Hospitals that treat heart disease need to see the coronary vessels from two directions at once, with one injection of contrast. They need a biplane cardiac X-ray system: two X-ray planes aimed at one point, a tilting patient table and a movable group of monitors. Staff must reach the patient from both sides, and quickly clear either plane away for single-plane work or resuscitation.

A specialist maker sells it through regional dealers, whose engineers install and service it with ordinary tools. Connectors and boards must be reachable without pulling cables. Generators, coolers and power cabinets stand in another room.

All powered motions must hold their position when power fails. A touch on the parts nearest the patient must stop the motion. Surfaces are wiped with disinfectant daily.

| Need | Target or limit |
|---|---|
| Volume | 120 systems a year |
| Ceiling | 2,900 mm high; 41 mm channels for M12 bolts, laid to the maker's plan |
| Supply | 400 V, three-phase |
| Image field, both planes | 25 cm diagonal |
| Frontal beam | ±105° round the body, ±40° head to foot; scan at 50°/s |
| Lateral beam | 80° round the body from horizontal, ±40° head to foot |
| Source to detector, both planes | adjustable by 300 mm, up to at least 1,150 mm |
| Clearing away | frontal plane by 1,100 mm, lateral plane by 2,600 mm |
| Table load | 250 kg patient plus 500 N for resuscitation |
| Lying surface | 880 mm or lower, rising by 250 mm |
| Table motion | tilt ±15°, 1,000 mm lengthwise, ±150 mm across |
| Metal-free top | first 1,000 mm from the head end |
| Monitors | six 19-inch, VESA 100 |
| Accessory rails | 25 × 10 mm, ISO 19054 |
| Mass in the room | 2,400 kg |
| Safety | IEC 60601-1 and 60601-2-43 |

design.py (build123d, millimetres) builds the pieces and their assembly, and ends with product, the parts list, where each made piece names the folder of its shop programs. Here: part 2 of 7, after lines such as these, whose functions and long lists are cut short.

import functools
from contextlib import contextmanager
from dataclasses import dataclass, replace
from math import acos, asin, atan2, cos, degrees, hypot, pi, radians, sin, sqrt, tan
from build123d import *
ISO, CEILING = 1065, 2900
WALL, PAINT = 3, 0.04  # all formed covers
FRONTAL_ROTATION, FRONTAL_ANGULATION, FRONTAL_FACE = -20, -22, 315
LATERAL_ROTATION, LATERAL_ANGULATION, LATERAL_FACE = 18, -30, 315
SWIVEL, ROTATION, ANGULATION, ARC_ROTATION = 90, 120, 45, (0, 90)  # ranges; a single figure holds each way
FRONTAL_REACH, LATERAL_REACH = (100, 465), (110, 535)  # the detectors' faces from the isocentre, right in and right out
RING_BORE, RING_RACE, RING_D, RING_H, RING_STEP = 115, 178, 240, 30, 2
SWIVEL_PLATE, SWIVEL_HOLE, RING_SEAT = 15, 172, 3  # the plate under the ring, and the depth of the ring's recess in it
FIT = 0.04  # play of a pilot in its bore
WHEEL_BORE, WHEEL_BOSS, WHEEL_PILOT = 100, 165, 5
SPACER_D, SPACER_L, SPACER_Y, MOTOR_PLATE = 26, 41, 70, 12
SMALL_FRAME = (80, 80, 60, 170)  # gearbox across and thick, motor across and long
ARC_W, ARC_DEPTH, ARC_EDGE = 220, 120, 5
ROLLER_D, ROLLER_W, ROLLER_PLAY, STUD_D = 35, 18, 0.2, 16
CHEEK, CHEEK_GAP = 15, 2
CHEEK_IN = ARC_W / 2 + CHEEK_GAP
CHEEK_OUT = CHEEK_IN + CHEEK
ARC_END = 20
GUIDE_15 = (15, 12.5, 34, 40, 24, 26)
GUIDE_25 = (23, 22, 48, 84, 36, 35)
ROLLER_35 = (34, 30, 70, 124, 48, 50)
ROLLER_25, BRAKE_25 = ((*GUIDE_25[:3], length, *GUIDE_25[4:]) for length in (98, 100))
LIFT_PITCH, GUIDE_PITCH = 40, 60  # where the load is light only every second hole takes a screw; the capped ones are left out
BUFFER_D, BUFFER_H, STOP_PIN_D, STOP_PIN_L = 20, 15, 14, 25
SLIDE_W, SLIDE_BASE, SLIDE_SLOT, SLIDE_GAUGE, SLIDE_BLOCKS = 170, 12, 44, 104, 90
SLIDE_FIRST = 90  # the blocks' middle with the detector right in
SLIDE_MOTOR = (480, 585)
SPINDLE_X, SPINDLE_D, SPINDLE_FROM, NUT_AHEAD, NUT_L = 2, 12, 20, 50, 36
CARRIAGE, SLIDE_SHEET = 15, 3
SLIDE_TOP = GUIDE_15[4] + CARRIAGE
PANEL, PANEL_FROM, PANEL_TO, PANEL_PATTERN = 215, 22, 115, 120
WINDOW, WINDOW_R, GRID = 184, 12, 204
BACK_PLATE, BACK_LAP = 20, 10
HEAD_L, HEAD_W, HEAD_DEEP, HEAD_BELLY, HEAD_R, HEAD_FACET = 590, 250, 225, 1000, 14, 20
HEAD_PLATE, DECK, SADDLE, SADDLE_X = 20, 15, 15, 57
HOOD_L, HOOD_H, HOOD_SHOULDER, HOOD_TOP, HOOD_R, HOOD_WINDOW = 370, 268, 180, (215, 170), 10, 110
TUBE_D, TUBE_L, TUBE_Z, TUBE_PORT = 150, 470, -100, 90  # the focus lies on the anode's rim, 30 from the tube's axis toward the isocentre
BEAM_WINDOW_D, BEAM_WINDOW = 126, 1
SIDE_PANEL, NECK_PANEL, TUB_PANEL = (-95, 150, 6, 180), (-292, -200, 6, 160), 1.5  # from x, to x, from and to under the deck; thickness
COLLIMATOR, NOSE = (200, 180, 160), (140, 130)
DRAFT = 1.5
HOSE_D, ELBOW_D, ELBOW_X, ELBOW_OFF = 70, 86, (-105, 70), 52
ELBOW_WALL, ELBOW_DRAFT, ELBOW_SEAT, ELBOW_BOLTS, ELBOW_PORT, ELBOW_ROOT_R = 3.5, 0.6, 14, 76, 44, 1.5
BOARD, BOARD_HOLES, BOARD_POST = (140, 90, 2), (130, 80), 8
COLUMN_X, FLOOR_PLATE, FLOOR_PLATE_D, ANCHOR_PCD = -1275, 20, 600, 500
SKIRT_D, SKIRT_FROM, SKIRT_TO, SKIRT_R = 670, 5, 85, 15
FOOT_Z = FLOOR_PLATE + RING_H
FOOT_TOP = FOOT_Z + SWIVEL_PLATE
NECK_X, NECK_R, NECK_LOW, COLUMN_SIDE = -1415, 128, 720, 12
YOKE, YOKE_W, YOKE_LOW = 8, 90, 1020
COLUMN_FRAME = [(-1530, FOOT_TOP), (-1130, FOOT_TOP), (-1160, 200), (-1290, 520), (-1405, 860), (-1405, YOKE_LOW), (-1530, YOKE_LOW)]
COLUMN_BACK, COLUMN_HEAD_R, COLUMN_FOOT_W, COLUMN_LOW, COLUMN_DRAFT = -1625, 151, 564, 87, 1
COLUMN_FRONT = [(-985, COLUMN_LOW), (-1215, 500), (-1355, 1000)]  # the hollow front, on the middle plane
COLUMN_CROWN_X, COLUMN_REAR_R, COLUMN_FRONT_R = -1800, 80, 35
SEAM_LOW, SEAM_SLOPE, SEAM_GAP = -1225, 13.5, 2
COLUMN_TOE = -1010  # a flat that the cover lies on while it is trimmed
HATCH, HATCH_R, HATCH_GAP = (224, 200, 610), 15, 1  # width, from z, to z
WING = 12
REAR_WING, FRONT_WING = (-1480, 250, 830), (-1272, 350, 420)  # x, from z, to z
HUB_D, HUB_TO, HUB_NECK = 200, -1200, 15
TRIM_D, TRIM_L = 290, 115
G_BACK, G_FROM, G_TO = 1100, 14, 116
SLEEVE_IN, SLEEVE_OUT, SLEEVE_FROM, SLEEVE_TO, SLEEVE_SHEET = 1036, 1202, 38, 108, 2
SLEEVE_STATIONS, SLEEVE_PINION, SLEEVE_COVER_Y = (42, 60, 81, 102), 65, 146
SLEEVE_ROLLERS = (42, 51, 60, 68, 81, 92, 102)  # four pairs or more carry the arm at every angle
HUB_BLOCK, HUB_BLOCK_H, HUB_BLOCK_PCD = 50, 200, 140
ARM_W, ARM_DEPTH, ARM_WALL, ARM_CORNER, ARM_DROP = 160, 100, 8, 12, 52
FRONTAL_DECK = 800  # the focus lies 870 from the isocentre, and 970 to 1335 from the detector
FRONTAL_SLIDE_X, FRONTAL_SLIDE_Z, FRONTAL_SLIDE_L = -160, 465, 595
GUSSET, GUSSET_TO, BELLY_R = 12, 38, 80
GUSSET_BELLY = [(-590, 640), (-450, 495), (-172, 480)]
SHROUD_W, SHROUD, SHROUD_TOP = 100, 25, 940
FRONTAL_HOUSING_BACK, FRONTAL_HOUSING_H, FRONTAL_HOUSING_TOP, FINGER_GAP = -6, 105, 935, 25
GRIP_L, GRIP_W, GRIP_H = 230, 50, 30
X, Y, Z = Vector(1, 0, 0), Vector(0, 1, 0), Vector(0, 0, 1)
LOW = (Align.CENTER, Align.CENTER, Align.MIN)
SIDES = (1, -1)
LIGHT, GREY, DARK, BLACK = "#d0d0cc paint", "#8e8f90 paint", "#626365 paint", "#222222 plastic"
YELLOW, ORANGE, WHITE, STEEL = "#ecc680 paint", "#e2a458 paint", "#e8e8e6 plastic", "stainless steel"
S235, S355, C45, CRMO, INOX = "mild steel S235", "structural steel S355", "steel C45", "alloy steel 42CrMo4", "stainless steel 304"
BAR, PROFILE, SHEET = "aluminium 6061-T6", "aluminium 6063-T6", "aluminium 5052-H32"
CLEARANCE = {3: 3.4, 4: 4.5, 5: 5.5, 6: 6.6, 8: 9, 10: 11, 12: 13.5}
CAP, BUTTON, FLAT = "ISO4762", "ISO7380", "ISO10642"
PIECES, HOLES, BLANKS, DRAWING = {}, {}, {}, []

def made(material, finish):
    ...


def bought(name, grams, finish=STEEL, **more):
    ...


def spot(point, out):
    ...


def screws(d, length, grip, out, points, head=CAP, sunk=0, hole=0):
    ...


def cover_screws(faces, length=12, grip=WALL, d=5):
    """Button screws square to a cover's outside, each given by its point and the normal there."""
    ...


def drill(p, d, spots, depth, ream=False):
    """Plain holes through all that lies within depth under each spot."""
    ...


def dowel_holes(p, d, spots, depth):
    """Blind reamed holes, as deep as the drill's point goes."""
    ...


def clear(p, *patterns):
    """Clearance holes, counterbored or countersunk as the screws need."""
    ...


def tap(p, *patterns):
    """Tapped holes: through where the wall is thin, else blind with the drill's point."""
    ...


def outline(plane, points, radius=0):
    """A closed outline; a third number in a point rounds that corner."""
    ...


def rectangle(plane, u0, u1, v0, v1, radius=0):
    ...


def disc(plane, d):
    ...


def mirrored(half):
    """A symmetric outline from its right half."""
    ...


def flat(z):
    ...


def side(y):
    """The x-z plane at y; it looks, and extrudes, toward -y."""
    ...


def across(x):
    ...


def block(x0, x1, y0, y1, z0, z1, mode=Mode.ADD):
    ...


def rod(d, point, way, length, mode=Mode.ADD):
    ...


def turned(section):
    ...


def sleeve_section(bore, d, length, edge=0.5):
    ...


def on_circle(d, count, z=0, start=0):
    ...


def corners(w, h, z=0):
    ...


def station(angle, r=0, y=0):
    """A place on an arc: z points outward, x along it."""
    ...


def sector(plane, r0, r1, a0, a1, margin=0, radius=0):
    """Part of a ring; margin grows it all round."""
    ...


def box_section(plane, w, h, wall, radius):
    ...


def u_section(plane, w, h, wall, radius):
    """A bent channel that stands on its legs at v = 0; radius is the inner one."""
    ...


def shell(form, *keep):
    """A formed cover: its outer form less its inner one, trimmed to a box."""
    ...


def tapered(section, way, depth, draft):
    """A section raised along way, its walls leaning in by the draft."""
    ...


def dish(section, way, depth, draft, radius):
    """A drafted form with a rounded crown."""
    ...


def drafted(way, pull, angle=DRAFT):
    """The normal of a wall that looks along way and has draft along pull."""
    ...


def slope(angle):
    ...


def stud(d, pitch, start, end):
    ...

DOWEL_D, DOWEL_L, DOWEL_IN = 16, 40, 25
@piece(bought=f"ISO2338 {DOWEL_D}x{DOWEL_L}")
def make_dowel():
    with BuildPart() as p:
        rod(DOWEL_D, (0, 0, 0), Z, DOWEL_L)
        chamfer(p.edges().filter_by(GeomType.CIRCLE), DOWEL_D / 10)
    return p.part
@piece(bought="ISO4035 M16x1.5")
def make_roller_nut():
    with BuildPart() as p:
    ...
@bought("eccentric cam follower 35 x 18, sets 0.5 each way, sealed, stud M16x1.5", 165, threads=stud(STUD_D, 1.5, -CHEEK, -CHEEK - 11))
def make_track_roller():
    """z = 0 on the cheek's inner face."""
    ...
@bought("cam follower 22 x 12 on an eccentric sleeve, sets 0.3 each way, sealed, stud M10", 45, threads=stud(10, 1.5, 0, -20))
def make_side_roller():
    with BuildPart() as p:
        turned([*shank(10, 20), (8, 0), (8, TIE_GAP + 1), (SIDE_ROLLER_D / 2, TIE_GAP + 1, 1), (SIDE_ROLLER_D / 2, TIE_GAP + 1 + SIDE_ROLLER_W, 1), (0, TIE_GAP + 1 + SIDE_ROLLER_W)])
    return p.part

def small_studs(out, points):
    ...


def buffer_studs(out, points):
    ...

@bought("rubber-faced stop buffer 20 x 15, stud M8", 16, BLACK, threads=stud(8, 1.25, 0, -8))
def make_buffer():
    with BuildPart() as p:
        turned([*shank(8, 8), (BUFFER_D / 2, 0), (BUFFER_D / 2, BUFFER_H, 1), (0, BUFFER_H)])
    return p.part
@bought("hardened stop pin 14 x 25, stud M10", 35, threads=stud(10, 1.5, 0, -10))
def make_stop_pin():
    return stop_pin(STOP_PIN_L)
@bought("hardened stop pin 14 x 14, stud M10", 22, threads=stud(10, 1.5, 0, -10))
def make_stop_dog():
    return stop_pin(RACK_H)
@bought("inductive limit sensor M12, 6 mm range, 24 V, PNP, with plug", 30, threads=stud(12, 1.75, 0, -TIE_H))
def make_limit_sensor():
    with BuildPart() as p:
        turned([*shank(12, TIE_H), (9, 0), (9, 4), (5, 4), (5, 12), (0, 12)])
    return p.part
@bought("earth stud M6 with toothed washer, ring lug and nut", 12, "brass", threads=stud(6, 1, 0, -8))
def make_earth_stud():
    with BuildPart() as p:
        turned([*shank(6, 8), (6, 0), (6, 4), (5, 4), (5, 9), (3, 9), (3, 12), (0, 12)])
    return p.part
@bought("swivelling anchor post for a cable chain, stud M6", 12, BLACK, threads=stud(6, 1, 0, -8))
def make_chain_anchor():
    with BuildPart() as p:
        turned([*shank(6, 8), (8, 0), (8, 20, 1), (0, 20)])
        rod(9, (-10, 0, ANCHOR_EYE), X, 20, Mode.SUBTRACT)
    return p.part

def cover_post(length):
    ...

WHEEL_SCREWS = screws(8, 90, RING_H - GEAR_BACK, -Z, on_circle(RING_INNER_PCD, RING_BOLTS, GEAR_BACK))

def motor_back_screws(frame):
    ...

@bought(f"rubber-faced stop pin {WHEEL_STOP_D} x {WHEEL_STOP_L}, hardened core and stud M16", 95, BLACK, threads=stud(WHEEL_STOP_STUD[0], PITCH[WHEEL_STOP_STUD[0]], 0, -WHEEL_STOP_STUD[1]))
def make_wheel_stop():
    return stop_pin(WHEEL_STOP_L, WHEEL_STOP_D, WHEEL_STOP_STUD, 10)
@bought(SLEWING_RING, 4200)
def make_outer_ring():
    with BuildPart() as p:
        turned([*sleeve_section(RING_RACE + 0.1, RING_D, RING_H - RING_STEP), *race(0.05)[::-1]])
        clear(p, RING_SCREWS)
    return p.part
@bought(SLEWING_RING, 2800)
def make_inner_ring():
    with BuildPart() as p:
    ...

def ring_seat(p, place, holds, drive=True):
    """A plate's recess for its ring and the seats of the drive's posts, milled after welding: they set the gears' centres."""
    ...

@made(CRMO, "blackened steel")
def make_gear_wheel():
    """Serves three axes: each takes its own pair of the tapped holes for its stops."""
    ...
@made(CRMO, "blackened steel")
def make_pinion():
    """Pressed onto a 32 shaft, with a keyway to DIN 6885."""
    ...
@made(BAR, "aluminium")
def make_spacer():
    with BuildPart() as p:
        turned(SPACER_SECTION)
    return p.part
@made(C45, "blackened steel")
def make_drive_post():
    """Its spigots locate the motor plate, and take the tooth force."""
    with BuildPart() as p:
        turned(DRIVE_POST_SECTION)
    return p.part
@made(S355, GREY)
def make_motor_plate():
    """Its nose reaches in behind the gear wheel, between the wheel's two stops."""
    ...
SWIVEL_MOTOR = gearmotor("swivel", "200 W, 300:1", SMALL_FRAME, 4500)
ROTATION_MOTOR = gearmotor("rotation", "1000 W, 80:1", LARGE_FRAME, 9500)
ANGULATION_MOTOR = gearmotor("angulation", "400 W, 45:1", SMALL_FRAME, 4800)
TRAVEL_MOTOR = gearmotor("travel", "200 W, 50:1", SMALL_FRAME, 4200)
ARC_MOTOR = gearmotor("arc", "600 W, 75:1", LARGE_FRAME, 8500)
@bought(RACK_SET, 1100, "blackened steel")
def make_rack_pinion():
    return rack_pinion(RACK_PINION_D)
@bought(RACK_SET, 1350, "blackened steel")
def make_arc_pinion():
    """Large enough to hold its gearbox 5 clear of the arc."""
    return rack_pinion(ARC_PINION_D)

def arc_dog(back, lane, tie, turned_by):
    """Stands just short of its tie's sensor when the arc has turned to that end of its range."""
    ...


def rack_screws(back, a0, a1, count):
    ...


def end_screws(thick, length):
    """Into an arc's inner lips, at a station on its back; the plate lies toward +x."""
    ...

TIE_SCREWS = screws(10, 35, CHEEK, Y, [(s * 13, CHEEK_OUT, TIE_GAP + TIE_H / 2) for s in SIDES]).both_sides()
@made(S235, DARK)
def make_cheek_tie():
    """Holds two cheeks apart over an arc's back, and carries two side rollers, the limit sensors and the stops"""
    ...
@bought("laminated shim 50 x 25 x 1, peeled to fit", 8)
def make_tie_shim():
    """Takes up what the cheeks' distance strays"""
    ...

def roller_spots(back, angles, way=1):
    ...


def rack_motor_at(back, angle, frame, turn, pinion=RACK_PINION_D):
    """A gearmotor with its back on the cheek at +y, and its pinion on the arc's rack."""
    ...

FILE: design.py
def cheek_holes(p, back, rollers, ties, motor, frame):
    drill(p, STUD_D, [s * Rot(180, 0, 0) * Pos(0, 0, CHEEK) for s in roller_spots(back, rollers)], CHEEK, ream=True)
    clear(p, TIE_SCREWS.at(*(station(a, back) for a in ties)), motor_back_screws(frame).at(motor))


# ======================================================================================================================
# Profile guides, detector slides, detectors
# ======================================================================================================================


# By a rail's width: the guide's size, its screws' diameter, a rail screw's length and grip, and the depth of a block's threads
GUIDE_FACTS = {GUIDE_15[0]: (15, 4, 16, 7, 6), GUIDE_25[0]: (25, 6, 25, 13, 10), ROLLER_35[0]: (35, 8, 35, 18, 15)}


def guide_name(size):
    return f"profile rail guide, size {GUIDE_FACTS[size[0]][0]}, on {'rollers' if size in (ROLLER_25, ROLLER_35) else 'balls'}, with wipers"


def rail_screws(size, length, pitch):
    """A rail runs along x from 0 and stands on z = 0."""
    _, d, long, grip, _ = GUIDE_FACTS[size[0]]
    count = int((length - 24) // pitch) + 1
    return screws(d, long, grip, Z, [(length / 2 + (k - (count - 1) / 2) * pitch, 0, grip) for k in range(count)], sunk=size[1] - grip)


def block_screws(size, plate, length=None):
    _, d, _, _, deep = GUIDE_FACTS[size[0]]
    points = [(0, s * size[5] / 2, size[4] + plate) for s in SIDES] if size == GUIDE_15 else corners(size[5], size[5], size[4] + plate)
    return screws(d, length or plate + deep, plate, Z, points)


def rail_section(size, play=0):
    w, h = size[0] / 2 + play, size[1] + play
    return outline(Plane.YZ, mirrored([(w, 0), (w, 0.3 * h), (0.75 * w, 0.42 * h), (0.75 * w, 0.62 * h), (w, 0.74 * h), (w, h)]))


def guide_rail(size, length, pitch):
    with BuildPart() as p:
        extrude(rail_section(size), length)
        clear(p, rail_screws(size, length, pitch))
    return p.part


def guide_block(size):
    with BuildPart() as p:
        block(-size[3] / 2, size[3] / 2, -size[2] / 2, size[2] / 2, 0.3 * size[1], size[4])
        extrude(rail_section(size, 0.05), size[3], both=True, mode=Mode.SUBTRACT)
        tap(p, block_screws(size, 0))
    return p.part


@bought(guide_name(GUIDE_15), 90)
def make_slide_block():
    return guide_block(GUIDE_15)


@dataclass(frozen=True)
class Slide:
    """A detector slide in its own frame."""

    face: float
    reach: tuple
    pitch: float = 2 * GUIDE_PITCH

    @property
    def range(self):
        return [end - self.face for end in self.reach]

    @property
    def middle(self):
        return SLIDE_FIRST - self.range[0]

    @property
    def rail(self):
        return self.reach[1] - self.reach[0] + SLIDE_BLOCKS + GUIDE_15[3]

    @property
    def rails(self):
        return [Location(Plane((0, s * SLIDE_GAUGE / 2, SLIDE_FIRST - (SLIDE_BLOCKS + GUIDE_15[3]) / 2), x_dir=Z, z_dir=X)) for s in SIDES]

    @property
    def stations(self):
        return [GUIDE_15[3] / 2 - self.range[0] + k * SLIDE_BLOCKS for k in (0, 1)]

    @property
    def buffers(self):
        return buffer_studs(Z, [(-BUFFER_D / 2, 0, 0), (self.rail + BUFFER_D / 2, 0, 0)]).at(self.rails[0])

    @property
    def rail_screws(self):
        return rail_screws(GUIDE_15, self.rail, self.pitch).at(*self.rails)

    @property
    def block_screws(self):
        return block_screws(GUIDE_15, CARRIAGE, 20).at(*(rail * Pos(x, 0, 0) for rail in self.rails for x in self.stations))

    @property
    def nut_at(self):
        return Pos(0, 0, self.middle - NUT_AHEAD - 5)


FRONTAL_SLIDE, LATERAL_SLIDE = Slide(FRONTAL_FACE, FRONTAL_REACH), Slide(LATERAL_FACE, LATERAL_REACH)
SLIDE_MOTOR_SCREWS = screws(5, 16, 6, -X, [(-SLIDE_BASE - 6, s * 31, SLIDE_MOTOR[0] + z) for s in SIDES for z in (12, 42)])
NUT_SCREWS = screws(5, 25, CARRIAGE, X, [(SLIDE_TOP, s * 13, 0) for s in SIDES])
SLIDE_DRIVE = "ball screw servo drive 100 W, geared 2:1, spindle 12 x 5, with 24 V spring brake and absolute encoder"


@bought(SLIDE_DRIVE, 900, BLACK)
def make_slide_motor():
    with BuildPart() as p:
        extrude(rectangle(flat(SLIDE_MOTOR[0]), SPINDLE_X - 20, SPINDLE_X + 20, -20, 20, 5), SLIDE_MOTOR[1] - SLIDE_MOTOR[0])
        block(-SLIDE_BASE - 6, -SLIDE_BASE, -39, 39, SLIDE_MOTOR[0], SLIDE_MOTOR[0] + 54)
        rod(SPINDLE_D + 0.1, (SPINDLE_X, 0, SLIDE_MOTOR[0]), Z, 40, Mode.SUBTRACT)
        clear(p, SLIDE_MOTOR_SCREWS)
    return p.part


@bought(SLIDE_DRIVE, 420)
def make_slide_spindle():
    with BuildPart() as p:
        rod(SPINDLE_D, (SPINDLE_X, 0, SPINDLE_FROM), Z, SLIDE_MOTOR[0] + 39.9 - SPINDLE_FROM)
    return p.part


@bought(SLIDE_DRIVE, 250)
def make_slide_nut():
    with BuildPart() as p:
        block(SPINDLE_X - 13, GUIDE_15[4], -19, 19, -NUT_L / 2, NUT_L / 2)
        rod(SPINDLE_D + 0.1, (SPINDLE_X, 0, -NUT_L), Z, 2 * NUT_L, Mode.SUBTRACT)
        tap(p, NUT_SCREWS)
    return p.part


def slide_base(slide, length, clears=(), taps=()):
    with BuildPart() as p:
        extrude(rectangle(across(0), -SLIDE_W / 2, SLIDE_W / 2, 0, length, 3), -SLIDE_BASE)
        extrude(rectangle(across(0), -SLIDE_SLOT / 2, SLIDE_SLOT / 2, 13, SLIDE_MOTOR[1] + 3 if length > SLIDE_MOTOR[1] + 20 else length + 9, 4), -SLIDE_BASE, mode=Mode.SUBTRACT)
        tap(p, slide.rail_screws, slide.buffers, SLIDE_MOTOR_SCREWS, *taps)
        clear(p, *clears)
    return p.part


def carriage_screws(start):
    """Through a detector's back plate into the end of its carriage."""
    return screws(8, 40, BACK_PLATE, -Z, [(GUIDE_15[4] + CARRIAGE / 2, y, start - BACK_PLATE) for y in (-60, 0, 60)], FLAT)


def slide_cover_screws(width, start, end):
    return screws(5, 12, SLIDE_SHEET, Y, [(GUIDE_15[4] + CARRIAGE / 2, width / 2, z) for z in (start + 40, end - 40)], BUTTON).both_sides()


def slide_carriage(slide, width, start, end, access=(), clears=(), taps=()):
    with BuildPart() as p:
        extrude(rectangle(across(GUIDE_15[4]), SLIDE_SHEET - width / 2, width / 2 - SLIDE_SHEET, start, end), CARRIAGE)
        rod(20, (GUIDE_15[4], 0, slide.middle + 20), X, CARRIAGE, Mode.SUBTRACT)
        clear(p, slide.block_screws, NUT_SCREWS.at(slide.nut_at), *clears)
        drill(p, 13, [place * Pos(0, 0, SLIDE_TOP) for place in access], CARRIAGE)
        tap(p, carriage_screws(start), slide_cover_screws(width, start, end), *taps)
    return p.part


def slide_cover(width, height, start, end, radius):
    with BuildPart() as p:
        extrude(u_section(Plane((GUIDE_15[4], 0, start), x_dir=-Y, z_dir=Z), width, height, SLIDE_SHEET, radius), end - start)
        clear(p, slide_cover_screws(width, start, end))
    return p.part


GRID_SCREWS = screws(4, 20, PANEL_FROM - 9, -Z, [(s * (WINDOW + GRID) / 4, 0, 9) for s in SIDES], sunk=5)


def panel_screws(lift):
    return screws(8, 35 + (40 if lift else 0), BACK_PLATE + lift, Z, corners(PANEL_PATTERN, PANEL_PATTERN, PANEL_TO + lift + BACK_PLATE), FLAT)


@bought("flat X-ray detector, 25 cm field, 184 um pixels, 24 V 60 W", 9000, GREY)
def make_flat_detector():
    with BuildPart() as p:
        extrude(rectangle(flat(PANEL_FROM), -PANEL / 2, PANEL / 2, -PANEL / 2, PANEL / 2, 20), 60)
        extrude(rectangle(flat(PANEL_FROM), -80, 80, -80, 80, 12), PANEL_TO - PANEL_FROM)
        tap(p, GRID_SCREWS, panel_screws(0))
    return p.part


@bought("anti-scatter grid, 25 cm field, in a carbon frame", 700, "#b4b4b4 plastic")
def make_grid():
    with BuildPart() as p:
        extrude(rectangle(flat(WALL + 1), -GRID / 2, GRID / 2, -GRID / 2, GRID / 2, 20), PANEL_FROM - WALL - 1)
        extrude(rectangle(Plane.XY, 1 - WINDOW / 2, WINDOW / 2 - 1, 1 - WINDOW / 2, WINDOW / 2 - 1, WINDOW_R), PANEL_FROM)
        clear(p, GRID_SCREWS)
    return p.part


COLLISION_SENSOR = "capacitive collision sensor 24 V, two channels, frame electrode with its electronics, self-adhesive"
SENSOR_WALL, DETECTOR_SENSOR_H = 8, 40


@bought(f"{COLLISION_SENSOR}, for a detector", 220, BLACK)
def make_detector_sensor():
    """Lies round the panel, close behind the cover's edges"""
    with BuildPart() as p:
        extrude(box_section(flat(PANEL_FROM), PANEL + 0.1 + 2 * SENSOR_WALL, PANEL + 0.1 + 2 * SENSOR_WALL, SENSOR_WALL, 20 + SENSOR_WALL), DETECTOR_SENSOR_H)
    return p.part


def detector_window():
    return rectangle(Plane.XY, -WINDOW / 2, WINDOW / 2, -WINDOW / 2, WINDOW / 2, WINDOW_R)


def detector_cover_screws(width, rim):
    out = drafted(Y, -Z)
    return cover_screws([((s * 70, width / 2 - BACK_LAP / 2 * slope(DRAFT), rim - BACK_LAP / 2), out) for s in SIDES], d=4).both_sides()


# ======================================================================================================================
# Tube head, on both stands
# ======================================================================================================================

HEAD_END = -HEAD_L / 2
HEAD_IN = HEAD_W / 2 - WALL - 0.1
TUBE_SCREWS = screws(8, 25, DECK, Z, corners(64, 64), FLAT)
SADDLE_SCREWS = screws(8, 35, DECK, Z, corners(2 * SADDLE_X, 186), FLAT)
COLLIMATOR_SCREWS = screws(6, 20, 8, Z, corners(COLLIMATOR[0] + 24, 140, 8))
TUB_SIDE = Plane((0, HEAD_W / 2, 0), x_dir=X, z_dir=drafted(Y, -Z))  # its y runs down the cover
TUB_PANELS_AT = (Location(TUB_SIDE), Location(Plane((0, -HEAD_W / 2, 0), x_dir=X, z_dir=drafted(Y, Z))) * Pos(0, 0, -TUB_PANEL))
TUB_SCREWS = screws(5, 16, WALL + TUB_PANEL, Z, [(s * SADDLE_X, v, TUB_PANEL) for s in SIDES for v in (30, 160)], BUTTON).at(Location(TUB_SIDE)).both_sides()
DECK_EARTH = small_studs(-Z, [(-225, 75, -DECK)])
HOOD_SCREWS = cover_screws([((0, HEAD_W / 2 - 12 * slope(DRAFT), 12), drafted(Y, Z))]).both_sides()
HOOD_BLOCK = (20, 60, 22)
HOOD_BLOCK_AT = Rot(0, 0, 90) * Pos(HEAD_W / 2 - WALL - HOOD_BLOCK[2] * slope(DRAFT) - 0.05, 0, 0)


def head_section(plane, top, bottom, radius):
    return outline(plane, mirrored([(HEAD_IN - bottom * slope(DRAFT), -bottom, radius), (HEAD_IN - top * slope(DRAFT), -top)]))


@made(SHEET, LIGHT)
def make_head_plate():
    with BuildPart() as p:
        extrude(head_section(across(HEAD_END), 0, 174, HEAD_R), HEAD_PLATE)
        rod(60, (HEAD_END, 0, -ARM_DROP - 5), X, HEAD_PLATE, Mode.SUBTRACT)
    return p.part


@made(SHEET, LIGHT)
def make_tube_deck():
    w, end, facet = HEAD_IN - DECK * slope(DRAFT), HEAD_L / 2 - WALL - 1, HEAD_FACET + 9
    with BuildPart() as p:
        extrude(outline(Plane.XY, [(v, u) for u, v in mirrored([(w, HEAD_END + HEAD_PLATE), (w, end - facet), (w - facet, end)])]), -DECK)
        rod(50, (0, 0, 0), -Z, DECK, Mode.SUBTRACT)
        rod(20, (-140, 0, 0), -Z, DECK, Mode.SUBTRACT)
        clear(p, TUBE_SCREWS, SADDLE_SCREWS)
        tap(p, COLLIMATOR_SCREWS, DECK_EARTH)
    return p.part


@made(BAR, LIGHT)
def make_hood_block():
    with BuildPart() as p:
        block(-HOOD_BLOCK[0], 0, -HOOD_BLOCK[1] / 2, HOOD_BLOCK[1] / 2, 0, HOOD_BLOCK[2])
        tap(p, HOOD_SCREWS.at(HOOD_BLOCK_AT.inverse()))
    return p.part


@made(BAR, "aluminium")
def make_tube_saddle():
    """Cradles the tube and carries its cover"""
    with BuildPart() as p:
        extrude(head_section(across(-SADDLE / 2), DECK, 200, HEAD_R), SADDLE)
        rod(TUBE_D + 0.6, (-SADDLE, 0, TUBE_Z), X, 2 * SADDLE, Mode.SUBTRACT)
        block(-SADDLE, SADDLE, -TUBE_D / 2 - 0.3, TUBE_D / 2 + 0.3, TUBE_Z, 0, Mode.SUBTRACT)
        tap(p, SADDLE_SCREWS.at(Pos(-SADDLE_X, 0, 0)), TUB_SCREWS.at(Pos(-SADDLE_X, 0, 0)))
    return p.part


@bought("X-ray tube assembly 125 kV, oil-cooled, rotating anode, with two 75 kV sockets, two oil couplings, a plug for stator and thermal switch, and an earth terminal", 42000, GREY)
def make_xray_tube():
    with BuildPart() as p:
        rod(TUBE_D, (-TUBE_L / 2 + 60, 0, TUBE_Z), X, TUBE_L - 60)
        fillet(p.edges().filter_by(GeomType.CIRCLE), 20)
        for s in SIDES:
            rod(40, (-TUBE_L / 2 + 35, s * 24, TUBE_Z), X, 40)
        block(-TUBE_PORT / 2, TUBE_PORT / 2, -TUBE_PORT / 2, TUBE_PORT / 2, TUBE_Z, -DECK)
        rod(49, (0, 0, -DECK), Z, DECK - 2)
        tap(p, TUBE_SCREWS)
    return p.part


@bought("motorised collimator with wedge filters and dose meter, 24 V 40 W", 13000, BLACK)
def make_collimator():
    length, width, height = COLLIMATOR
    with BuildPart() as p:
        extrude(rectangle(Plane.XY, -length / 2 - 22, length / 2 + 22, -width / 2, width / 2, 6), 8)
        extrude(rectangle(Plane.XY, -length / 2, length / 2, -width / 2, width / 2, 15), height)
        extrude(rectangle(Plane.XY, -NOSE[0] / 2, NOSE[0] / 2, -NOSE[1] / 2, NOSE[1] / 2, 10), HOOD_H - WALL - 4)
        clear(p, COLLIMATOR_SCREWS)
    return p.part


@bought(f"{COLLISION_SENSOR}, for a collimator", 200, BLACK)
def make_hood_sensor():
    """Stands on the collimator's shoulder, close under the hood"""
    with BuildPart() as p:
        extrude(box_section(flat(COLLIMATOR[2]), COLLIMATOR[0] - 16, COLLIMATOR[1] - 16, SENSOR_WALL, 20), 70)
    return p.part


@functools.cache
def tub_form(inset):
    r, w, end = HEAD_R, HEAD_W / 2 - HEAD_R, HEAD_L / 2 - HEAD_R
    grow = 40 * slope(DRAFT)
    with BuildPart() as p:
        plan = mirrored([(w + grow, -end - 60), (w + grow, end + grow - HEAD_FACET), (w + grow - HEAD_FACET, end + grow)])
        add(tapered(outline(flat(40), [(v, u) for u, v in plan]), -Z, HEAD_DEEP + 60, DRAFT))
        rod(2 * (HEAD_BELLY - r), (0, -HEAD_W, HEAD_BELLY - HEAD_DEEP), Y, 2 * HEAD_W, Mode.INTERSECT)
        offset(amount=r - inset, kind=Kind.ARC)
    return p.part


@made("ABS", LIGHT)
def make_tube_cover():
    with BuildPart() as p:
        shell(tub_form, HEAD_END, HEAD_L, -HEAD_W, HEAD_W, -2 * HEAD_DEEP, -0.5)
        clear(p, TUB_SCREWS)
    return p.part


def tub_panel(size):
    """Drawn on z = 0, which lies on the cover's side; turned over, the same plate serves on the other side."""
    extrude(rectangle(Plane.XY, *size, 4), TUB_PANEL)


@made("ABS", LIGHT)
def make_tube_side_panel():
    with BuildPart() as p:
        tub_panel(SIDE_PANEL)
        clear(p, TUB_SCREWS.at(Location(TUB_SIDE).inverse()))
    return p.part


@made("ABS", LIGHT)
def make_tube_neck_panel():
    with BuildPart() as p:
        tub_panel(NECK_PANEL)
    return p.part


@functools.cache
def hood_form(inset):
    r, grow = HOOD_R, 40 * slope(DRAFT)
    x, y = HOOD_L / 2 - r + grow, HEAD_W / 2 - r + grow
    roof = lambda plane, wide, top: outline(plane, mirrored([(wide + 20, -50), (wide + 20, HOOD_SHOULDER - 20 * (HOOD_H - r - HOOD_SHOULDER) / (wide - top)), (top, HOOD_H - r)]))
    with BuildPart() as p:
        extrude(outline(flat(-40), mirrored([(x - HEAD_FACET, -y), (x, HEAD_FACET - y), (x, y - HEAD_FACET), (x - HEAD_FACET, y)])), HOOD_H + 40, taper=DRAFT)
        extrude(roof(Plane.XZ, x - 6, HOOD_TOP[0] / 2 - 4), HEAD_W, both=True, mode=Mode.INTERSECT)
        extrude(roof(Plane.YZ, y - 2, HOOD_TOP[1] / 2 - 4), HOOD_L, both=True, mode=Mode.INTERSECT)
        offset(amount=r - inset, kind=Kind.ARC)
    return p.part


@made("ABS", LIGHT)
def make_collimator_hood():
    with BuildPart() as p:
        shell(hood_form, -HOOD_L, HOOD_L, -HEAD_W, HEAD_W, 0.5, 2 * HOOD_H)
        extrude(disc(flat(HOOD_H), HOOD_WINDOW), 10, both=True, mode=Mode.SUBTRACT)
        clear(p, HOOD_SCREWS)
    return p.part


@made("PET", BLACK)
def make_beam_window():
    """Radiolucent; bonded all round, it keeps liquids out of the head."""
    with BuildPart() as p:
        extrude(disc(flat(HOOD_H), BEAM_WINDOW_D), BEAM_WINDOW)
    return p.part


# ======================================================================================================================
# Fittings shared by the stands
# ======================================================================================================================


def cone(d, point, length, draft, mode=Mode.ADD):
    """Stands on its diameter d, and widens upward by the draft."""
    with Locations(point):
        Cone(d / 2, d / 2 + length * slope(draft), length, align=LOW, mode=mode)


ELBOW_SEATS = [(x, 0, ELBOW_SEAT + x * slope(ELBOW_DRAFT)) for x in (ELBOW_BOLTS / 2, -ELBOW_BOLTS / 2)]


def elbow_screws(length=25, cover=0):
    """An elbow lies on z = 0 and opens toward -x."""
    return screws(5, length, ELBOW_SEAT + cover, Z, ELBOW_SEATS)


def elbow_barrel(inset):
    mouth, top = ELBOW_X[0], ELBOW_X[1] - inset
    r = ELBOW_D / 2 - inset
    with BuildPart() as p:
        section = [(mouth, 0), (mouth, r), (top - r * slope(3), r - (top - mouth) * slope(ELBOW_DRAFT), 24 - inset), (top, 3), (top, 0)]
        revolve(outline(flat(ELBOW_OFF), section), Axis((0, 0, ELBOW_OFF), X))
    return p.part


def elbow_bore():
    """Its floor is flat for the screws' heads."""
    return elbow_barrel(ELBOW_WALL).split(Plane((0, 0, ELBOW_SEAT), z_dir=drafted(Z, -X, ELBOW_DRAFT)), Keep.TOP)


@made("ABS", DARK)
def make_hose_elbow():
    with BuildPart() as p:
        add(elbow_barrel(0))
        cone(ELBOW_PORT + 6, (0, 0, 0), ELBOW_OFF / 2, 1)
        for x, _, _ in ELBOW_SEATS:
            cone(11, (x, 0, 0), ELBOW_SEAT, 1)
        fillet(p.edges().filter_by(GeomType.BSPLINE), ELBOW_ROOT_R)  # where the port and the bosses meet the barrel
        add(elbow_bore(), mode=Mode.SUBTRACT)
        cone(ELBOW_PORT, (0, 0, 0), ELBOW_OFF / 2, -1, Mode.SUBTRACT)
        for x, _, _ in ELBOW_SEATS:
            cone(10, (x, 0, ELBOW_OFF), ELBOW_D, 1, Mode.SUBTRACT)
        clear(p, elbow_screws())
    return p.part


GRIP_SCREWS = screws(5, 12, WALL, Z, [(x, 0, WALL) for x in (-GRIP_L / 2 + 45, GRIP_L / 2 - 45)])


def grip_form(inset):
    r = 6
    half, wide, high = GRIP_L / 2 - r, GRIP_W / 2 - r, GRIP_H - r
    with BuildPart() as p:
        extrude(outline(Plane.XZ, [(-GRIP_L, 0), (GRIP_L, 0), (GRIP_L, 0.6 * GRIP_H - r), (0.1 * half, 0.6 * GRIP_H - r, 60), (-0.4 * half, high, 50), (-GRIP_L, high)]), GRIP_W, both=True)
        add(tapered(rectangle(Plane.XY, -half, half, -wide, wide, 14), Z, GRIP_H, 2), mode=Mode.INTERSECT)
        offset(amount=r - inset, kind=Kind.ARC)
        split(bisect_by=Plane.XY)
    return p.part


@made("ABS", ORANGE)
def make_grip():
    """A hollow pad with a thumb hump, to push a stand by."""
    with BuildPart() as p:
        for s in GRIP_SCREWS.spots:
            cone(14, (s.position.X, 0, 0), GRIP_H, 1)
        add(grip_form(0), mode=Mode.INTERSECT)
        add(grip_form(0) - grip_form(WALL))
        for s in GRIP_SCREWS.spots:
            cone(10, s.position, GRIP_H, 1, Mode.SUBTRACT)
        clear(p, GRIP_SCREWS)
    return p.part


BOARD_POSTS = screws(3, 6, 0, Z, corners(*BOARD_HOLES))
BOARD_SCREWS = screws(3, 6, BOARD[2], Z, corners(*BOARD_HOLES, BOARD_POST + BOARD[2]))


@bought("hexagon board post M3 x 8, male and female", 1.2, "brass", threads=stud(3, 0.5, 0, -6))
def make_board_post():
    with BuildPart() as p:
        with BuildSketch():
            RegularPolygon(2.5, 6, major_radius=False)
        extrude(amount=BOARD_POST)
        rod(3, (0, 0, 0), -Z, 6)
        rod(3, (0, 0, BOARD_POST), -Z, 6, Mode.SUBTRACT)
    HOLES[DRAWING[-1]].append(dict(tap=3, at=Z * BOARD_POST, along=-Z, tap_depth=6))
    return p.part


@made("FR4", "green")
def make_interface_board():
    """Fuses the 24 V, makes 5 V for the joysticks, and switches each brake by itself behind two stop relays"""
    with BuildPart() as p:
        with BuildSketch():
            Rectangle(*BOARD[:2])
            with GridLocations(*BOARD_HOLES, 2, 2):
                Circle(1.6, mode=Mode.SUBTRACT)
        extrude(amount=BOARD[2])
    return p.part


SOCKET_SCREWS = screws(5, 12, 4, Z, [(s * 48, 0, 4) for s in SIDES])


@bought("keyed heavy-duty connector, modular, for motor, signal and 24 V leads", 350, GREY)
def make_connector():
    with BuildPart() as p:
        extrude(rectangle(Plane.XY, -56, 56, -22, 22, 5), 4)
        extrude(rectangle(Plane.XY, -40, 40, -21, 21, 5), 45)
        clear(p, SOCKET_SCREWS)
    return p.part


EARTH_STUD = small_studs(Z, [(68, 0, 0)])
SUPPLY_D, CLEAT_Z, CLEAT_H = 20, 25, 40
CLEAT_SCREWS = screws(5, 50, CLEAT_H, Z, [(s * 20, 0, CLEAT_H) for s in SIDES])
CLEAT_BELOW, CLEAT_BESIDE = Pos(0, 70, 0), Pos(-85, 0, 0) * Rot(0, 0, 90)  # seen from the connector


@bought("cable cleat for 20 mm, strain relief", 45, BLACK)
def make_cable_cleat():
    """The cable comes from +y."""
    with BuildPart() as p:
        extrude(rectangle(Plane.XY, -28, 28, -10, 10, 4), CLEAT_H)
        rod(SUPPLY_D, (0, -10, CLEAT_Z), Y, 20, Mode.SUBTRACT)
        clear(p, CLEAT_SCREWS)
    return p.part


LOOM_D, LOOM_Z, LOOM_CLEAT_H = 50, 32, 64
LOOM_CLEAT_SCREWS = screws(6, 75, LOOM_CLEAT_H, Z, [(s * 34, 0, LOOM_CLEAT_H) for s in SIDES])


@bought("cable cleat for a 50 mm loom, strain relief", 160, BLACK)
def make_loom_cleat():
    """Grips the tube's cables and oil hoses above their twist loop"""
    with BuildPart() as p:
        extrude(rectangle(Plane.XY, -43, 43, -12, 12, 4), LOOM_CLEAT_H)
        rod(LOOM_D, (0, -12, LOOM_Z), Y, 24, Mode.SUBTRACT)
        clear(p, LOOM_CLEAT_SCREWS)
    return p.part


def inlet_holes(place, cleat=None):
    return [SOCKET_SCREWS.at(place), EARTH_STUD.at(place), *([CLEAT_SCREWS.at(place * cleat)] if cleat else [])]


# ======================================================================================================================
# Floor stand: base and column
# ======================================================================================================================

SWIVEL_AT = Pos(COLUMN_X, 0, FOOT_Z) * Rot(0, 180, 0)
ROTATION_AT = Location(Plane((NECK_X, 0, ISO), x_dir=-Z, z_dir=X))
FOOT_D = SKIRT_D - 2 * WALL - 2 * (FOOT_TOP - SKIRT_FROM) * slope(3) - 0.2
SKIRT_SCREWS = cover_screws([((SKIRT_D / 2 - (FOOT_Z + 8 - SKIRT_FROM) * slope(3), 0, FOOT_Z + 8), drafted(X, Z, 3))], grip=WALL + 0.5).at(*(Pos(COLUMN_X, 0, 0) * Rot(0, 0, a) for a in (45, 135, 225, 315)))
COLUMN_FLARE = degrees(atan2(COLUMN_FOOT_W / 2, ISO - COLUMN_LOW) - asin(COLUMN_HEAD_R / hypot(COLUMN_FOOT_W / 2, ISO - COLUMN_LOW)))
SEAM = Plane((SEAM_LOW, 0, COLUMN_LOW), x_dir=Y, z_dir=drafted(X, Z, SEAM_SLOPE))
SEAM_TOP = SEAM_LOW - (ISO + COLUMN_HEAD_R - COLUMN_LOW) * slope(SEAM_SLOPE)
REAR_FROM, FRONT_FROM, REAR_SET_IN = SEAM_LOW + 40, SEAM_TOP - 40, 3
TRAY = (-1542, 230, 600)  # x, from z, to z
COLUMN_BOARD_AT = Location(Plane((TRAY[0], 0, 520), x_dir=Y, z_dir=-X))
COLUMN_SOCKET_AT = Location(Plane((TRAY[0], 0, 330), x_dir=Y, z_dir=-X))
LOOM_CLEAT_AT = Location(Plane((COLUMN_FRAME[0][0], 0, 298), x_dir=Y, z_dir=X))
HATCH_POST = TRAY[0] - COLUMN_BACK - WALL
HATCH_POSTS = screws(6, 10, 0, -X, [(TRAY[0], s * 95, z) for s in SIDES for z in (250, 585)])
HATCH_SCREWS = cover_screws([((COLUMN_BACK, s.position.Y, s.position.Z), -X) for s in HATCH_POSTS.spots], d=6)


def column_flank(x, z, rear, inset=0):
    """A point on a column cover's side at +y, and the normal there."""
    sunk = (REAR_SET_IN + (REAR_FROM - x) * slope(COLUMN_DRAFT) if rear else (x - FRONT_FROM) * slope(COLUMN_DRAFT)) + inset
    y = COLUMN_FOOT_W / 2 - (z - COLUMN_LOW) * slope(COLUMN_FLARE) - sunk / cos(radians(COLUMN_FLARE))
    return Vector(x, y, z), drafted(drafted(Y, Z, COLUMN_FLARE), -X if rear else X, COLUMN_DRAFT)


def column_elbow_at(way):
    point, out = column_flank(REAR_WING[0], 745, True)
    point, out = (Vector(v.X, way * v.Y, v.Z) for v in (point, out))
    return Location(Plane(point, x_dir=Z - out * out.Z, z_dir=out))


REAR_COVER_SCREWS = cover_screws([column_flank(REAR_WING[0], z, True) for z in (300, 560)]).both_sides()
FRONT_COVER_SCREWS = cover_screws([column_flank(FRONT_WING[0], z, False) for z in (FRONT_WING[1] + 15, FRONT_WING[2] - 15)]).both_sides()

COLUMN_ELBOW_SCREWS = elbow_screws(30, WALL).at(*(column_elbow_at(s) for s in SIDES))


def anchors(p, points):
    """For M16 floor anchors."""
    drill(p, 18, [Pos(x, y, FLOOR_PLATE) for x, y, *_ in points], FLOOR_PLATE)


@made(S235, GREY)
def make_stand_floor_plate():
    with BuildPart() as p:
        with BuildSketch(Plane((COLUMN_X, 0, 0))):
            Circle(FLOOR_PLATE_D / 2)
            Circle(WHEEL_BORE / 2, mode=Mode.SUBTRACT)
        extrude(amount=FLOOR_PLATE)
        anchors(p, [(COLUMN_X + x, y) for x, y, _ in on_circle(ANCHOR_PCD, 8)])
        tap(p, WHEEL_SCREWS.at(SWIVEL_AT))
    return p.part


@made(S355, GREY)
def make_column_foot():
    with BuildPart() as p:
        with BuildSketch(Plane((COLUMN_X, 0, FOOT_Z - RING_SEAT))):
            Circle(FOOT_D / 2)
            Circle(SWIVEL_HOLE / 2, mode=Mode.SUBTRACT)
        extrude(amount=SWIVEL_PLATE + RING_SEAT)
        ring_seat(p, SWIVEL_AT, corners(380, 200))
        tap(p, SKIRT_SCREWS)
    return p.part


@made(S355, GREY)
def make_column_side():
    with BuildPart() as p:
        extrude(outline(Plane.XZ, COLUMN_FRAME), COLUMN_SIDE / 2, both=True)
        extrude(rectangle(Plane.XZ, -1465, -1435, 690, 800, 14), COLUMN_SIDE, both=True, mode=Mode.SUBTRACT)
    return p.part


@made(S355, GREY)
def make_column_head():
    with BuildPart() as p:
        with BuildSketch(across(NECK_X + RING_SEAT)):
            with Locations((0, ISO)):
                Circle(NECK_R)
                Rectangle(2 * NECK_R, ISO - NECK_LOW, align=(Align.CENTER, Align.MAX))
                Circle(SWIVEL_HOLE / 2, mode=Mode.SUBTRACT)
        extrude(amount=-SWIVEL_PLATE - RING_SEAT)
        ring_seat(p, ROTATION_AT, [(x, s * 110) for x in (90, 320) for s in SIDES])
    return p.part


@made(S355, GREY)
def make_column_yoke():
    """Runs round the head plate's top, and leads the arm's tilting moment into the sides."""
    with BuildPart() as p:
        with BuildSketch(across(NECK_X)):
            with Locations((0, ISO)):
                for r, mode in ((NECK_R + YOKE, Mode.ADD), (NECK_R, Mode.SUBTRACT)):
                    Circle(r, mode=mode)
                    Rectangle(2 * r, 2 * r, align=(Align.CENTER, Align.MAX), mode=mode)
        extrude(amount=-YOKE_W)
        split(bisect_by=flat(YOKE_LOW), keep=Keep.TOP)
    return p.part


@made(S355, GREY)
def make_column_back():
    w = NECK_R + COLUMN_SIDE
    with BuildPart() as p:
        extrude(rectangle(across(TRAY[0]), -w + 4, w - 4, *TRAY[1:], 4), COLUMN_FRAME[0][0] - TRAY[0])
        extrude(rectangle(across(TRAY[0]), -70, 70, 390, 450, 20), COLUMN_SIDE, mode=Mode.SUBTRACT)
        tap(p, BOARD_POSTS.at(COLUMN_BOARD_AT), *inlet_holes(COLUMN_SOCKET_AT, CLEAT_BELOW), LOOM_CLEAT_SCREWS.at(LOOM_CLEAT_AT), HATCH_POSTS)
    return p.part


def column_wing(size, rear, way, *patterns):
    x, low, high = size
    edge = [column_flank(x + (-WING if rear else WING) / 2, z, rear, WALL + 0.02)[0] for z in (low, high)]
    with BuildPart() as p:
        extrude(outline(across(x), [(NECK_R + COLUMN_SIDE, low), *((v.Y, v.Z) for v in edge), (NECK_R + COLUMN_SIDE, high)]), WING / 2, both=True)
        if rear:
            rod(ELBOW_PORT + 6, column_elbow_at(1).position - X * WING, X, 2 * WING, Mode.SUBTRACT)
        if way < 0:
            mirror(about=Plane.XZ, mode=Mode.REPLACE)
        tap(p, *patterns)
    return p.part


@made(S355, GREY)
def make_far_rear_wing():
    return column_wing(REAR_WING, True, 1, REAR_COVER_SCREWS, COLUMN_ELBOW_SCREWS)


@made(S355, GREY)
def make_near_rear_wing():
    return column_wing(REAR_WING, True, -1, REAR_COVER_SCREWS, COLUMN_ELBOW_SCREWS)


@made(S355, GREY)
def make_far_front_wing():
    return column_wing(FRONT_WING, False, 1, FRONT_COVER_SCREWS)


@made(S355, GREY)
def make_near_front_wing():
    return column_wing(FRONT_WING, False, -1, FRONT_COVER_SCREWS)


@functools.cache
def skirt_form(inset):
    with BuildSketch(Plane((COLUMN_X, 0, SKIRT_FROM - 40))) as s:
        Circle(SKIRT_D / 2 + 40 * slope(3) - inset)
    return dish(s.sketch.face(), Z, SKIRT_TO - SKIRT_FROM + 40 - inset, 3, SKIRT_R - inset)


def skirt_opening():
    w = COLUMN_FOOT_W / 2 - 22
    return outline(flat(SKIRT_TO), [(COLUMN_X + v, u, 20) for u, v in mirrored([(w, -40), (w, 100), (150, 262)])])


@made("ABS", LIGHT)
def make_base_skirt():
    """The front half; the same serves at the back."""
    with BuildPart() as p:
        shell(skirt_form, COLUMN_X + 0.3, COLUMN_X + SKIRT_D, -SKIRT_D, SKIRT_D, SKIRT_FROM, 2 * SKIRT_TO)
        extrude(skirt_opening(), 10, both=True, mode=Mode.SUBTRACT)
        clear(p, SKIRT_SCREWS)
    return p.part


def column_section(x, inset):
    """The covers' outline: a round head on flanks that spread to the foot."""
    r, low = COLUMN_HEAD_R - inset, COLUMN_LOW - 130 + inset
    neck = (r * cos(radians(COLUMN_FLARE)), ISO + r * sin(radians(COLUMN_FLARE)))
    foot = neck[0] + (neck[1] - low) * slope(COLUMN_FLARE)
    with BuildSketch() as s:
        with BuildLine():
            Polyline(neck, (foot, low), (-foot, low), (-neck[0], neck[1]))
            ThreePointArc(neck, (0, ISO + r), (-neck[0], neck[1]))
        make_face()
    return across(x) * s.sketch.face()


@functools.cache
def column_rear_form(inset):
    with BuildPart() as p:
        add(tapered(column_section(REAR_FROM, REAR_SET_IN + COLUMN_REAR_R), -X, REAR_FROM - COLUMN_BACK - COLUMN_REAR_R, COLUMN_DRAFT))
        offset(amount=COLUMN_REAR_R - inset, kind=Kind.ARC)
    return p.part


@functools.cache
def column_front_form(inset):
    r = COLUMN_FRONT_R
    arc = Edge.make_three_point_arc(*((x, 0, z) for x, z in COLUMN_FRONT))
    centre, hollow = arc.arc_center, arc.radius + r
    at = lambda z: (centre.X - sqrt(hollow**2 - (z - centre.Z) ** 2) - COLUMN_CROWN_X, z)
    with BuildPart() as p:
        add(tapered(column_section(FRONT_FROM, r), X, 800, COLUMN_DRAFT))
        with BuildSketch(Plane((COLUMN_CROWN_X, 0, 0), x_dir=-Y, z_dir=-X)):
            with BuildLine():
                ThreePointArc(at(-60), at(600), at(1300))
                Polyline(at(1300), (0, 1300), (0, -60), at(-60))
            make_face()
        revolve(axis=Axis((COLUMN_CROWN_X, 0, 0), Z), revolution_arc=180, mode=Mode.INTERSECT)
        split(bisect_by=across(COLUMN_TOE - r), keep=Keep.BOTTOM)
        offset(amount=r - inset, kind=Kind.ARC)
    return p.part


def hatch_opening():
    """Square to the seam, on which the cover lies while it is trimmed."""
    half = (HATCH[2] - HATCH[1]) / 2 * cos(radians(SEAM_SLOPE))
    return rectangle(Plane((COLUMN_BACK + WALL / 2, 0, (HATCH[1] + HATCH[2]) / 2), x_dir=Y, z_dir=SEAM.z_dir), -HATCH[0] / 2, HATCH[0] / 2, -half, half, HATCH_R)


@made("ABS", GREY)
def make_column_hatch():
    """Opens the way to the connector, the board and the earth stud while the looms stay in"""
    with BuildPart() as p:
        extrude(rectangle(across(COLUMN_BACK), HATCH_GAP - HATCH[0] / 2, HATCH[0] / 2 - HATCH_GAP, HATCH[1] + HATCH_GAP, HATCH[2] - HATCH_GAP, HATCH_R), WALL)
        clear(p, HATCH_SCREWS)
    return p.part


@bought(f"hexagon cover post M6 x {HATCH_POST}, male and female", 50, "zinc steel", threads=stud(6, 1, 0, -10))
def make_hatch_post():
    return cover_post(HATCH_POST)


@made("ABS", GREY)
def make_column_rear_cover():
    with BuildPart() as p:
        shell(column_rear_form, 2 * COLUMN_BACK, 0, -COLUMN_FOOT_W, COLUMN_FOOT_W, COLUMN_LOW, 2 * ISO)
        split(bisect_by=SEAM.offset(-SEAM_GAP), keep=Keep.BOTTOM)
        extrude(hatch_opening(), 60, both=True, mode=Mode.SUBTRACT)
        clear(p, REAR_COVER_SCREWS, COLUMN_ELBOW_SCREWS)
        drill(p, ELBOW_PORT, [column_elbow_at(s) for s in SIDES], WALL)
    return p.part


HUB_MOUTH = Plane((COLUMN_FRONT[2][0] - 12, 0, ISO), x_dir=Y, z_dir=SEAM.z_dir)


def hub_opening():
    return disc(HUB_MOUTH, HUB_D + 12)


@made("ABS", LIGHT)
def make_column_front_cover():
    with BuildPart() as p:
        shell(column_front_form, 2 * COLUMN_BACK, 0, -COLUMN_FOOT_W, COLUMN_FOOT_W, COLUMN_LOW, 2 * ISO)
        split(bisect_by=SEAM, keep=Keep.TOP)
        extrude(hub_opening(), 40, both=True, mode=Mode.SUBTRACT)
        clear(p, FRONT_COVER_SCREWS)
    return p.part


# ======================================================================================================================
# Floor stand: hub and sleeve. The origin is the isocentre.
# ======================================================================================================================

HUB_AT = Pos(0, 0, -ISO) * ROTATION_AT
HUB_L = HUB_TO - NECK_X
HUB_PILOT = [(WHEEL_BORE / 2, RING_H - WHEEL_PILOT), (RING_BORE / 2 - 1, RING_H - WHEEL_PILOT), ((RING_BORE - FIT) / 2, RING_H - WHEEL_PILOT + 1), ((RING_BORE - FIT) / 2, RING_H)]
HUB_SECTION = [*HUB_PILOT, (WHEEL_BOSS / 2, RING_H), (WHEEL_BOSS / 2, RING_H + 8), (HUB_D / 2 - 1, RING_H + 8), (HUB_D / 2, RING_H + 9), (HUB_D / 2, HUB_L - HUB_NECK),
               (WHEEL_BOSS / 2, HUB_L - HUB_NECK), (WHEEL_BOSS / 2, HUB_L - 1), (WHEEL_BOSS / 2 - 1, HUB_L), (WHEEL_BORE / 2, HUB_L)]
HUB_SCREWS = screws(12, 70, HUB_BLOCK, Z, on_circle(HUB_BLOCK_PCD, 6, HUB_L + HUB_BLOCK))
TRIM_SCREWS = screws(4, 10, WALL, Z, on_circle((HUB_D + WHEEL_BOSS) / 2, 3, HUB_L - HUB_NECK + WALL), BUTTON)
HUB_BLOCK_SCREWS = screws(12, 40, CHEEK, Y, [(HUB_TO + HUB_BLOCK * 0.6, CHEEK_OUT, z) for z in (-80, -28, 28, 80)]).both_sides()
HUB_DOWELS = [spot(at, Z) for at in on_circle(HUB_BLOCK_PCD - 6, 2, HUB_L, 90)]
CHEEK_DOWELS = {s: [spot((HUB_TO + HUB_BLOCK * 0.6, s * CHEEK_IN, z), Y * s) for z in (-54, 54)] for s in SIDES}  # they take the arm's moment
SLEEVE_MOTOR_AT = rack_motor_at(G_BACK, SLEEVE_PINION, SMALL_FRAME, 5)
SLEEVE_LIMITS = {1: SLEEVE_STATIONS[2], -1: SLEEVE_STATIONS[1]}  # the tie that guards each lane
SLEEVE_MIDDLE = (SLEEVE_FROM + SLEEVE_TO) / 2
SLEEVE_BACKS = ((SLEEVE_FROM + 1, 85), (95, SLEEVE_TO - 1))
SLEEVE_COVER_SCREWS = cover_screws([((0, CHEEK_IN + CHEEK / 2, SLEEVE_OUT + SLEEVE_SHEET + WALL + 0.15 + CHEEK / 2 * slope(DRAFT)), Z)], 16, WALL + SLEEVE_SHEET + 0.3).at(*(station(SLEEVE_MIDDLE + a) for a in (-32, -25, 0, 25, 32))).both_sides()
SLEEVE_ELBOW_AT = station(85, 1115, -SLEEVE_COVER_Y) * Rot(90, 0, 0)
SLEEVE_ELBOW_SCREWS = elbow_screws(45, SLEEVE_COVER_Y - CHEEK_OUT).at(SLEEVE_ELBOW_AT)
ELBOW_POST_SECTION = sleeve_section(CLEARANCE[5], 12, SLEEVE_COVER_Y - WALL - CHEEK_OUT, 0.3)


@made(C45, GREY)
def make_rotation_hub():
    with BuildPart() as p:
        turned(HUB_SECTION)
        tap(p, WHEEL_SCREWS, HUB_SCREWS, TRIM_SCREWS)
        dowel_holes(p, DOWEL_D, HUB_DOWELS, DOWEL_IN + 7)
    return p.part


@functools.cache
def trim_form(inset):
    with BuildSketch(flat(HUB_L - HUB_NECK + WALL - TRIM_L - 40)) as s:
        Circle(TRIM_D / 2 + 40 * slope(5) - inset)
    return dish(s.sketch.face(), Z, TRIM_L + 40 - inset, 5, 30 - inset)


def trim_opening():
    return disc(flat(HUB_L - HUB_NECK), WHEEL_BOSS + 3)


@made("ABS", GREY)
def make_hub_trim():
    top = HUB_L - HUB_NECK + WALL
    with BuildPart() as p:
        shell(trim_form, -TRIM_D, TRIM_D, -TRIM_D, TRIM_D, top - TRIM_L, top + 1)
        extrude(trim_opening(), 10, both=True, mode=Mode.SUBTRACT)
        clear(p, TRIM_SCREWS)
    return p.part


@made(S235, DARK)
def make_hub_block():
    """Screwed to the hub and to both cheeks while their dowel holes are reamed, through the block into the hub and through each cheek into the block; the four stay a set"""
    with BuildPart() as p:
        block(HUB_TO, HUB_TO + HUB_BLOCK, -CHEEK_IN, CHEEK_IN, -HUB_BLOCK_H / 2, HUB_BLOCK_H / 2)
        clear(p, HUB_SCREWS.at(HUB_AT))
        tap(p, HUB_BLOCK_SCREWS)
        dowel_holes(p, DOWEL_D, [*CHEEK_DOWELS[1], *CHEEK_DOWELS[-1]], DOWEL_IN + 7)
        drill(p, DOWEL_D, [HUB_AT * place * Pos(0, 0, HUB_BLOCK) for place in HUB_DOWELS], HUB_BLOCK, ream=True)
        drill(p, 50, [spot((HUB_TO + HUB_BLOCK, 0, 0), X)], HUB_BLOCK)
    return p.part


@made(S355, DARK)
def make_sleeve_cheek():
    """Drawn at +y; the same plate serves at -y."""
    to_this_side = Pos(0, CHEEK_IN + CHEEK_OUT, 0)
    with BuildPart() as p:
        extrude(sector(side(CHEEK_OUT), SLEEVE_IN, SLEEVE_OUT, SLEEVE_FROM, SLEEVE_TO, radius=12), CHEEK)
        rod(30, (to_this_side * SLEEVE_ELBOW_AT * Pos(0, 20, 0)).position, Y, 3 * CHEEK, Mode.SUBTRACT)
        cheek_holes(p, G_BACK, SLEEVE_ROLLERS, SLEEVE_STATIONS, SLEEVE_MOTOR_AT, SMALL_FRAME)
        drill(p, DOWEL_D, [place * Pos(0, 0, CHEEK) for place in CHEEK_DOWELS[1]], CHEEK, ream=True)
        clear(p, HUB_BLOCK_SCREWS)
        tap(p, SLEEVE_COVER_SCREWS, SLEEVE_ELBOW_SCREWS.at(to_this_side))
    return p.part


def sleeve_back(a0, a1):
    with BuildPart() as p:
        extrude(sector(Plane.XZ, SLEEVE_OUT, SLEEVE_OUT + SLEEVE_SHEET, a0, a1), CHEEK_OUT, both=True)
        clear(p, SLEEVE_COVER_SCREWS)
    return p.part


@made(SHEET, DARK)
def make_upper_sleeve_back():
    return sleeve_back(*SLEEVE_BACKS[0])


@made(SHEET, DARK)
def make_lower_sleeve_back():
    return sleeve_back(*SLEEVE_BACKS[1])


@functools.cache
def sleeve_cover_form(inset):
    start = CHEEK_IN - 30
    margin = SLEEVE_SHEET + WALL + 0.05 + (CHEEK_OUT - start) * slope(DRAFT) - inset
    return dish(sector(side(start), SLEEVE_IN, SLEEVE_OUT, SLEEVE_FROM, SLEEVE_TO, margin, 14 - inset), Y, SLEEVE_COVER_Y - start - inset, DRAFT, 9 - inset)


def sleeve_cover(elbow):
    with BuildPart() as p:
        shell(sleeve_cover_form, -2 * SLEEVE_OUT, 0, CHEEK_IN, 2 * SLEEVE_COVER_Y, -SLEEVE_OUT, SLEEVE_OUT)
        clear(p, SLEEVE_COVER_SCREWS)
        if elbow:
            clear(p, SLEEVE_ELBOW_SCREWS.at(SLEEVE_FLIP))
            drill(p, ELBOW_PORT, [SLEEVE_FLIP * SLEEVE_ELBOW_AT], WALL)
    return p.part


SLEEVE_FLIP = station(SLEEVE_MIDDLE) * Rot(0, 0, 180) * station(-SLEEVE_MIDDLE)


@made("ABS", DARK)
def make_far_sleeve_cover():
    return sleeve_cover(False)


@made("ABS", DARK)
def make_near_sleeve_cover():
    return sleeve_cover(True)


@made(BAR, "aluminium")
def make_elbow_post():
    with BuildPart() as p:
        turned(ELBOW_POST_SECTION)
    return p.part


# ======================================================================================================================
# Floor stand: G-arm. The origin is the isocentre, and the beam runs along +z.
# ======================================================================================================================

G_IN = G_BACK - ARC_DEPTH
G_RACK_SCREWS = rack_screws(G_BACK, G_FROM, G_TO, 6)
G_ENDS = (station(G_FROM, G_BACK), station(G_TO, G_BACK) * Rot(0, 0, 180))
G_END_SCREWS = end_screws(ARC_END, 40)
G_DOGS = [arc_dog(G_BACK, s, SLEEVE_LIMITS[s], s * ANGULATION) for s in SIDES]
FRONTAL_HEAD_AT = Pos(0, 0, -FRONTAL_DECK)
FRONTAL_SLIDE_AT = Pos(FRONTAL_SLIDE_X, 0, FRONTAL_SLIDE_Z)
FRONTAL_RIM = PANEL_TO + SPACER_L + BACK_LAP
FRONTAL_START = FRONTAL_FACE + FRONTAL_RIM - BACK_LAP + BACK_PLATE - FRONTAL_SLIDE_Z
FRONTAL_HOUSING_W = SLIDE_W + 2 * (SHROUD + SLIDE_SHEET)
FRONTAL_HOUSING = (FRONTAL_START + FRONTAL_SLIDE.range[1] + FINGER_GAP, FRONTAL_HOUSING_TOP - FRONTAL_SLIDE_Z)  # its mouth stays a finger's width above the detector
FRONTAL_END = FRONTAL_HOUSING[0] - FRONTAL_SLIDE.range[0]  # right in, the cover still shuts that mouth; right out, it passes under the sleeve's rollers
GUSSET_Y = SLIDE_W / 2 - GUSSET / 2
GUSSET_FRONT = FRONTAL_SLIDE_X - SLIDE_BASE
BASE_SCREWS = screws(5, 25, SLIDE_BASE, X, [(FRONTAL_SLIDE_X, GUSSET_Y, z) for z in (520, 700, 900)], FLAT).both_sides()
SHROUD_BACK = FRONTAL_SLIDE_X + 14 - SHROUD_W
SHROUD_SCREWS = screws(6, 35, SHROUD, Y, [(SHROUD_BACK + 35, SLIDE_W / 2 + SHROUD, z) for z in (605, GUSSET_BELLY[2][1] + SHROUD_TOP - 605)], FLAT).both_sides()
FRONTAL_HOUSING_SCREWS = cover_screws([((FRONTAL_SLIDE_X + FRONTAL_HOUSING_BACK + 10, FRONTAL_HOUSING_W / 2, (GUSSET_BELLY[2][1] + SHROUD_TOP) / 2 + s * 30), Y) for s in SIDES], grip=SLIDE_SHEET).both_sides()
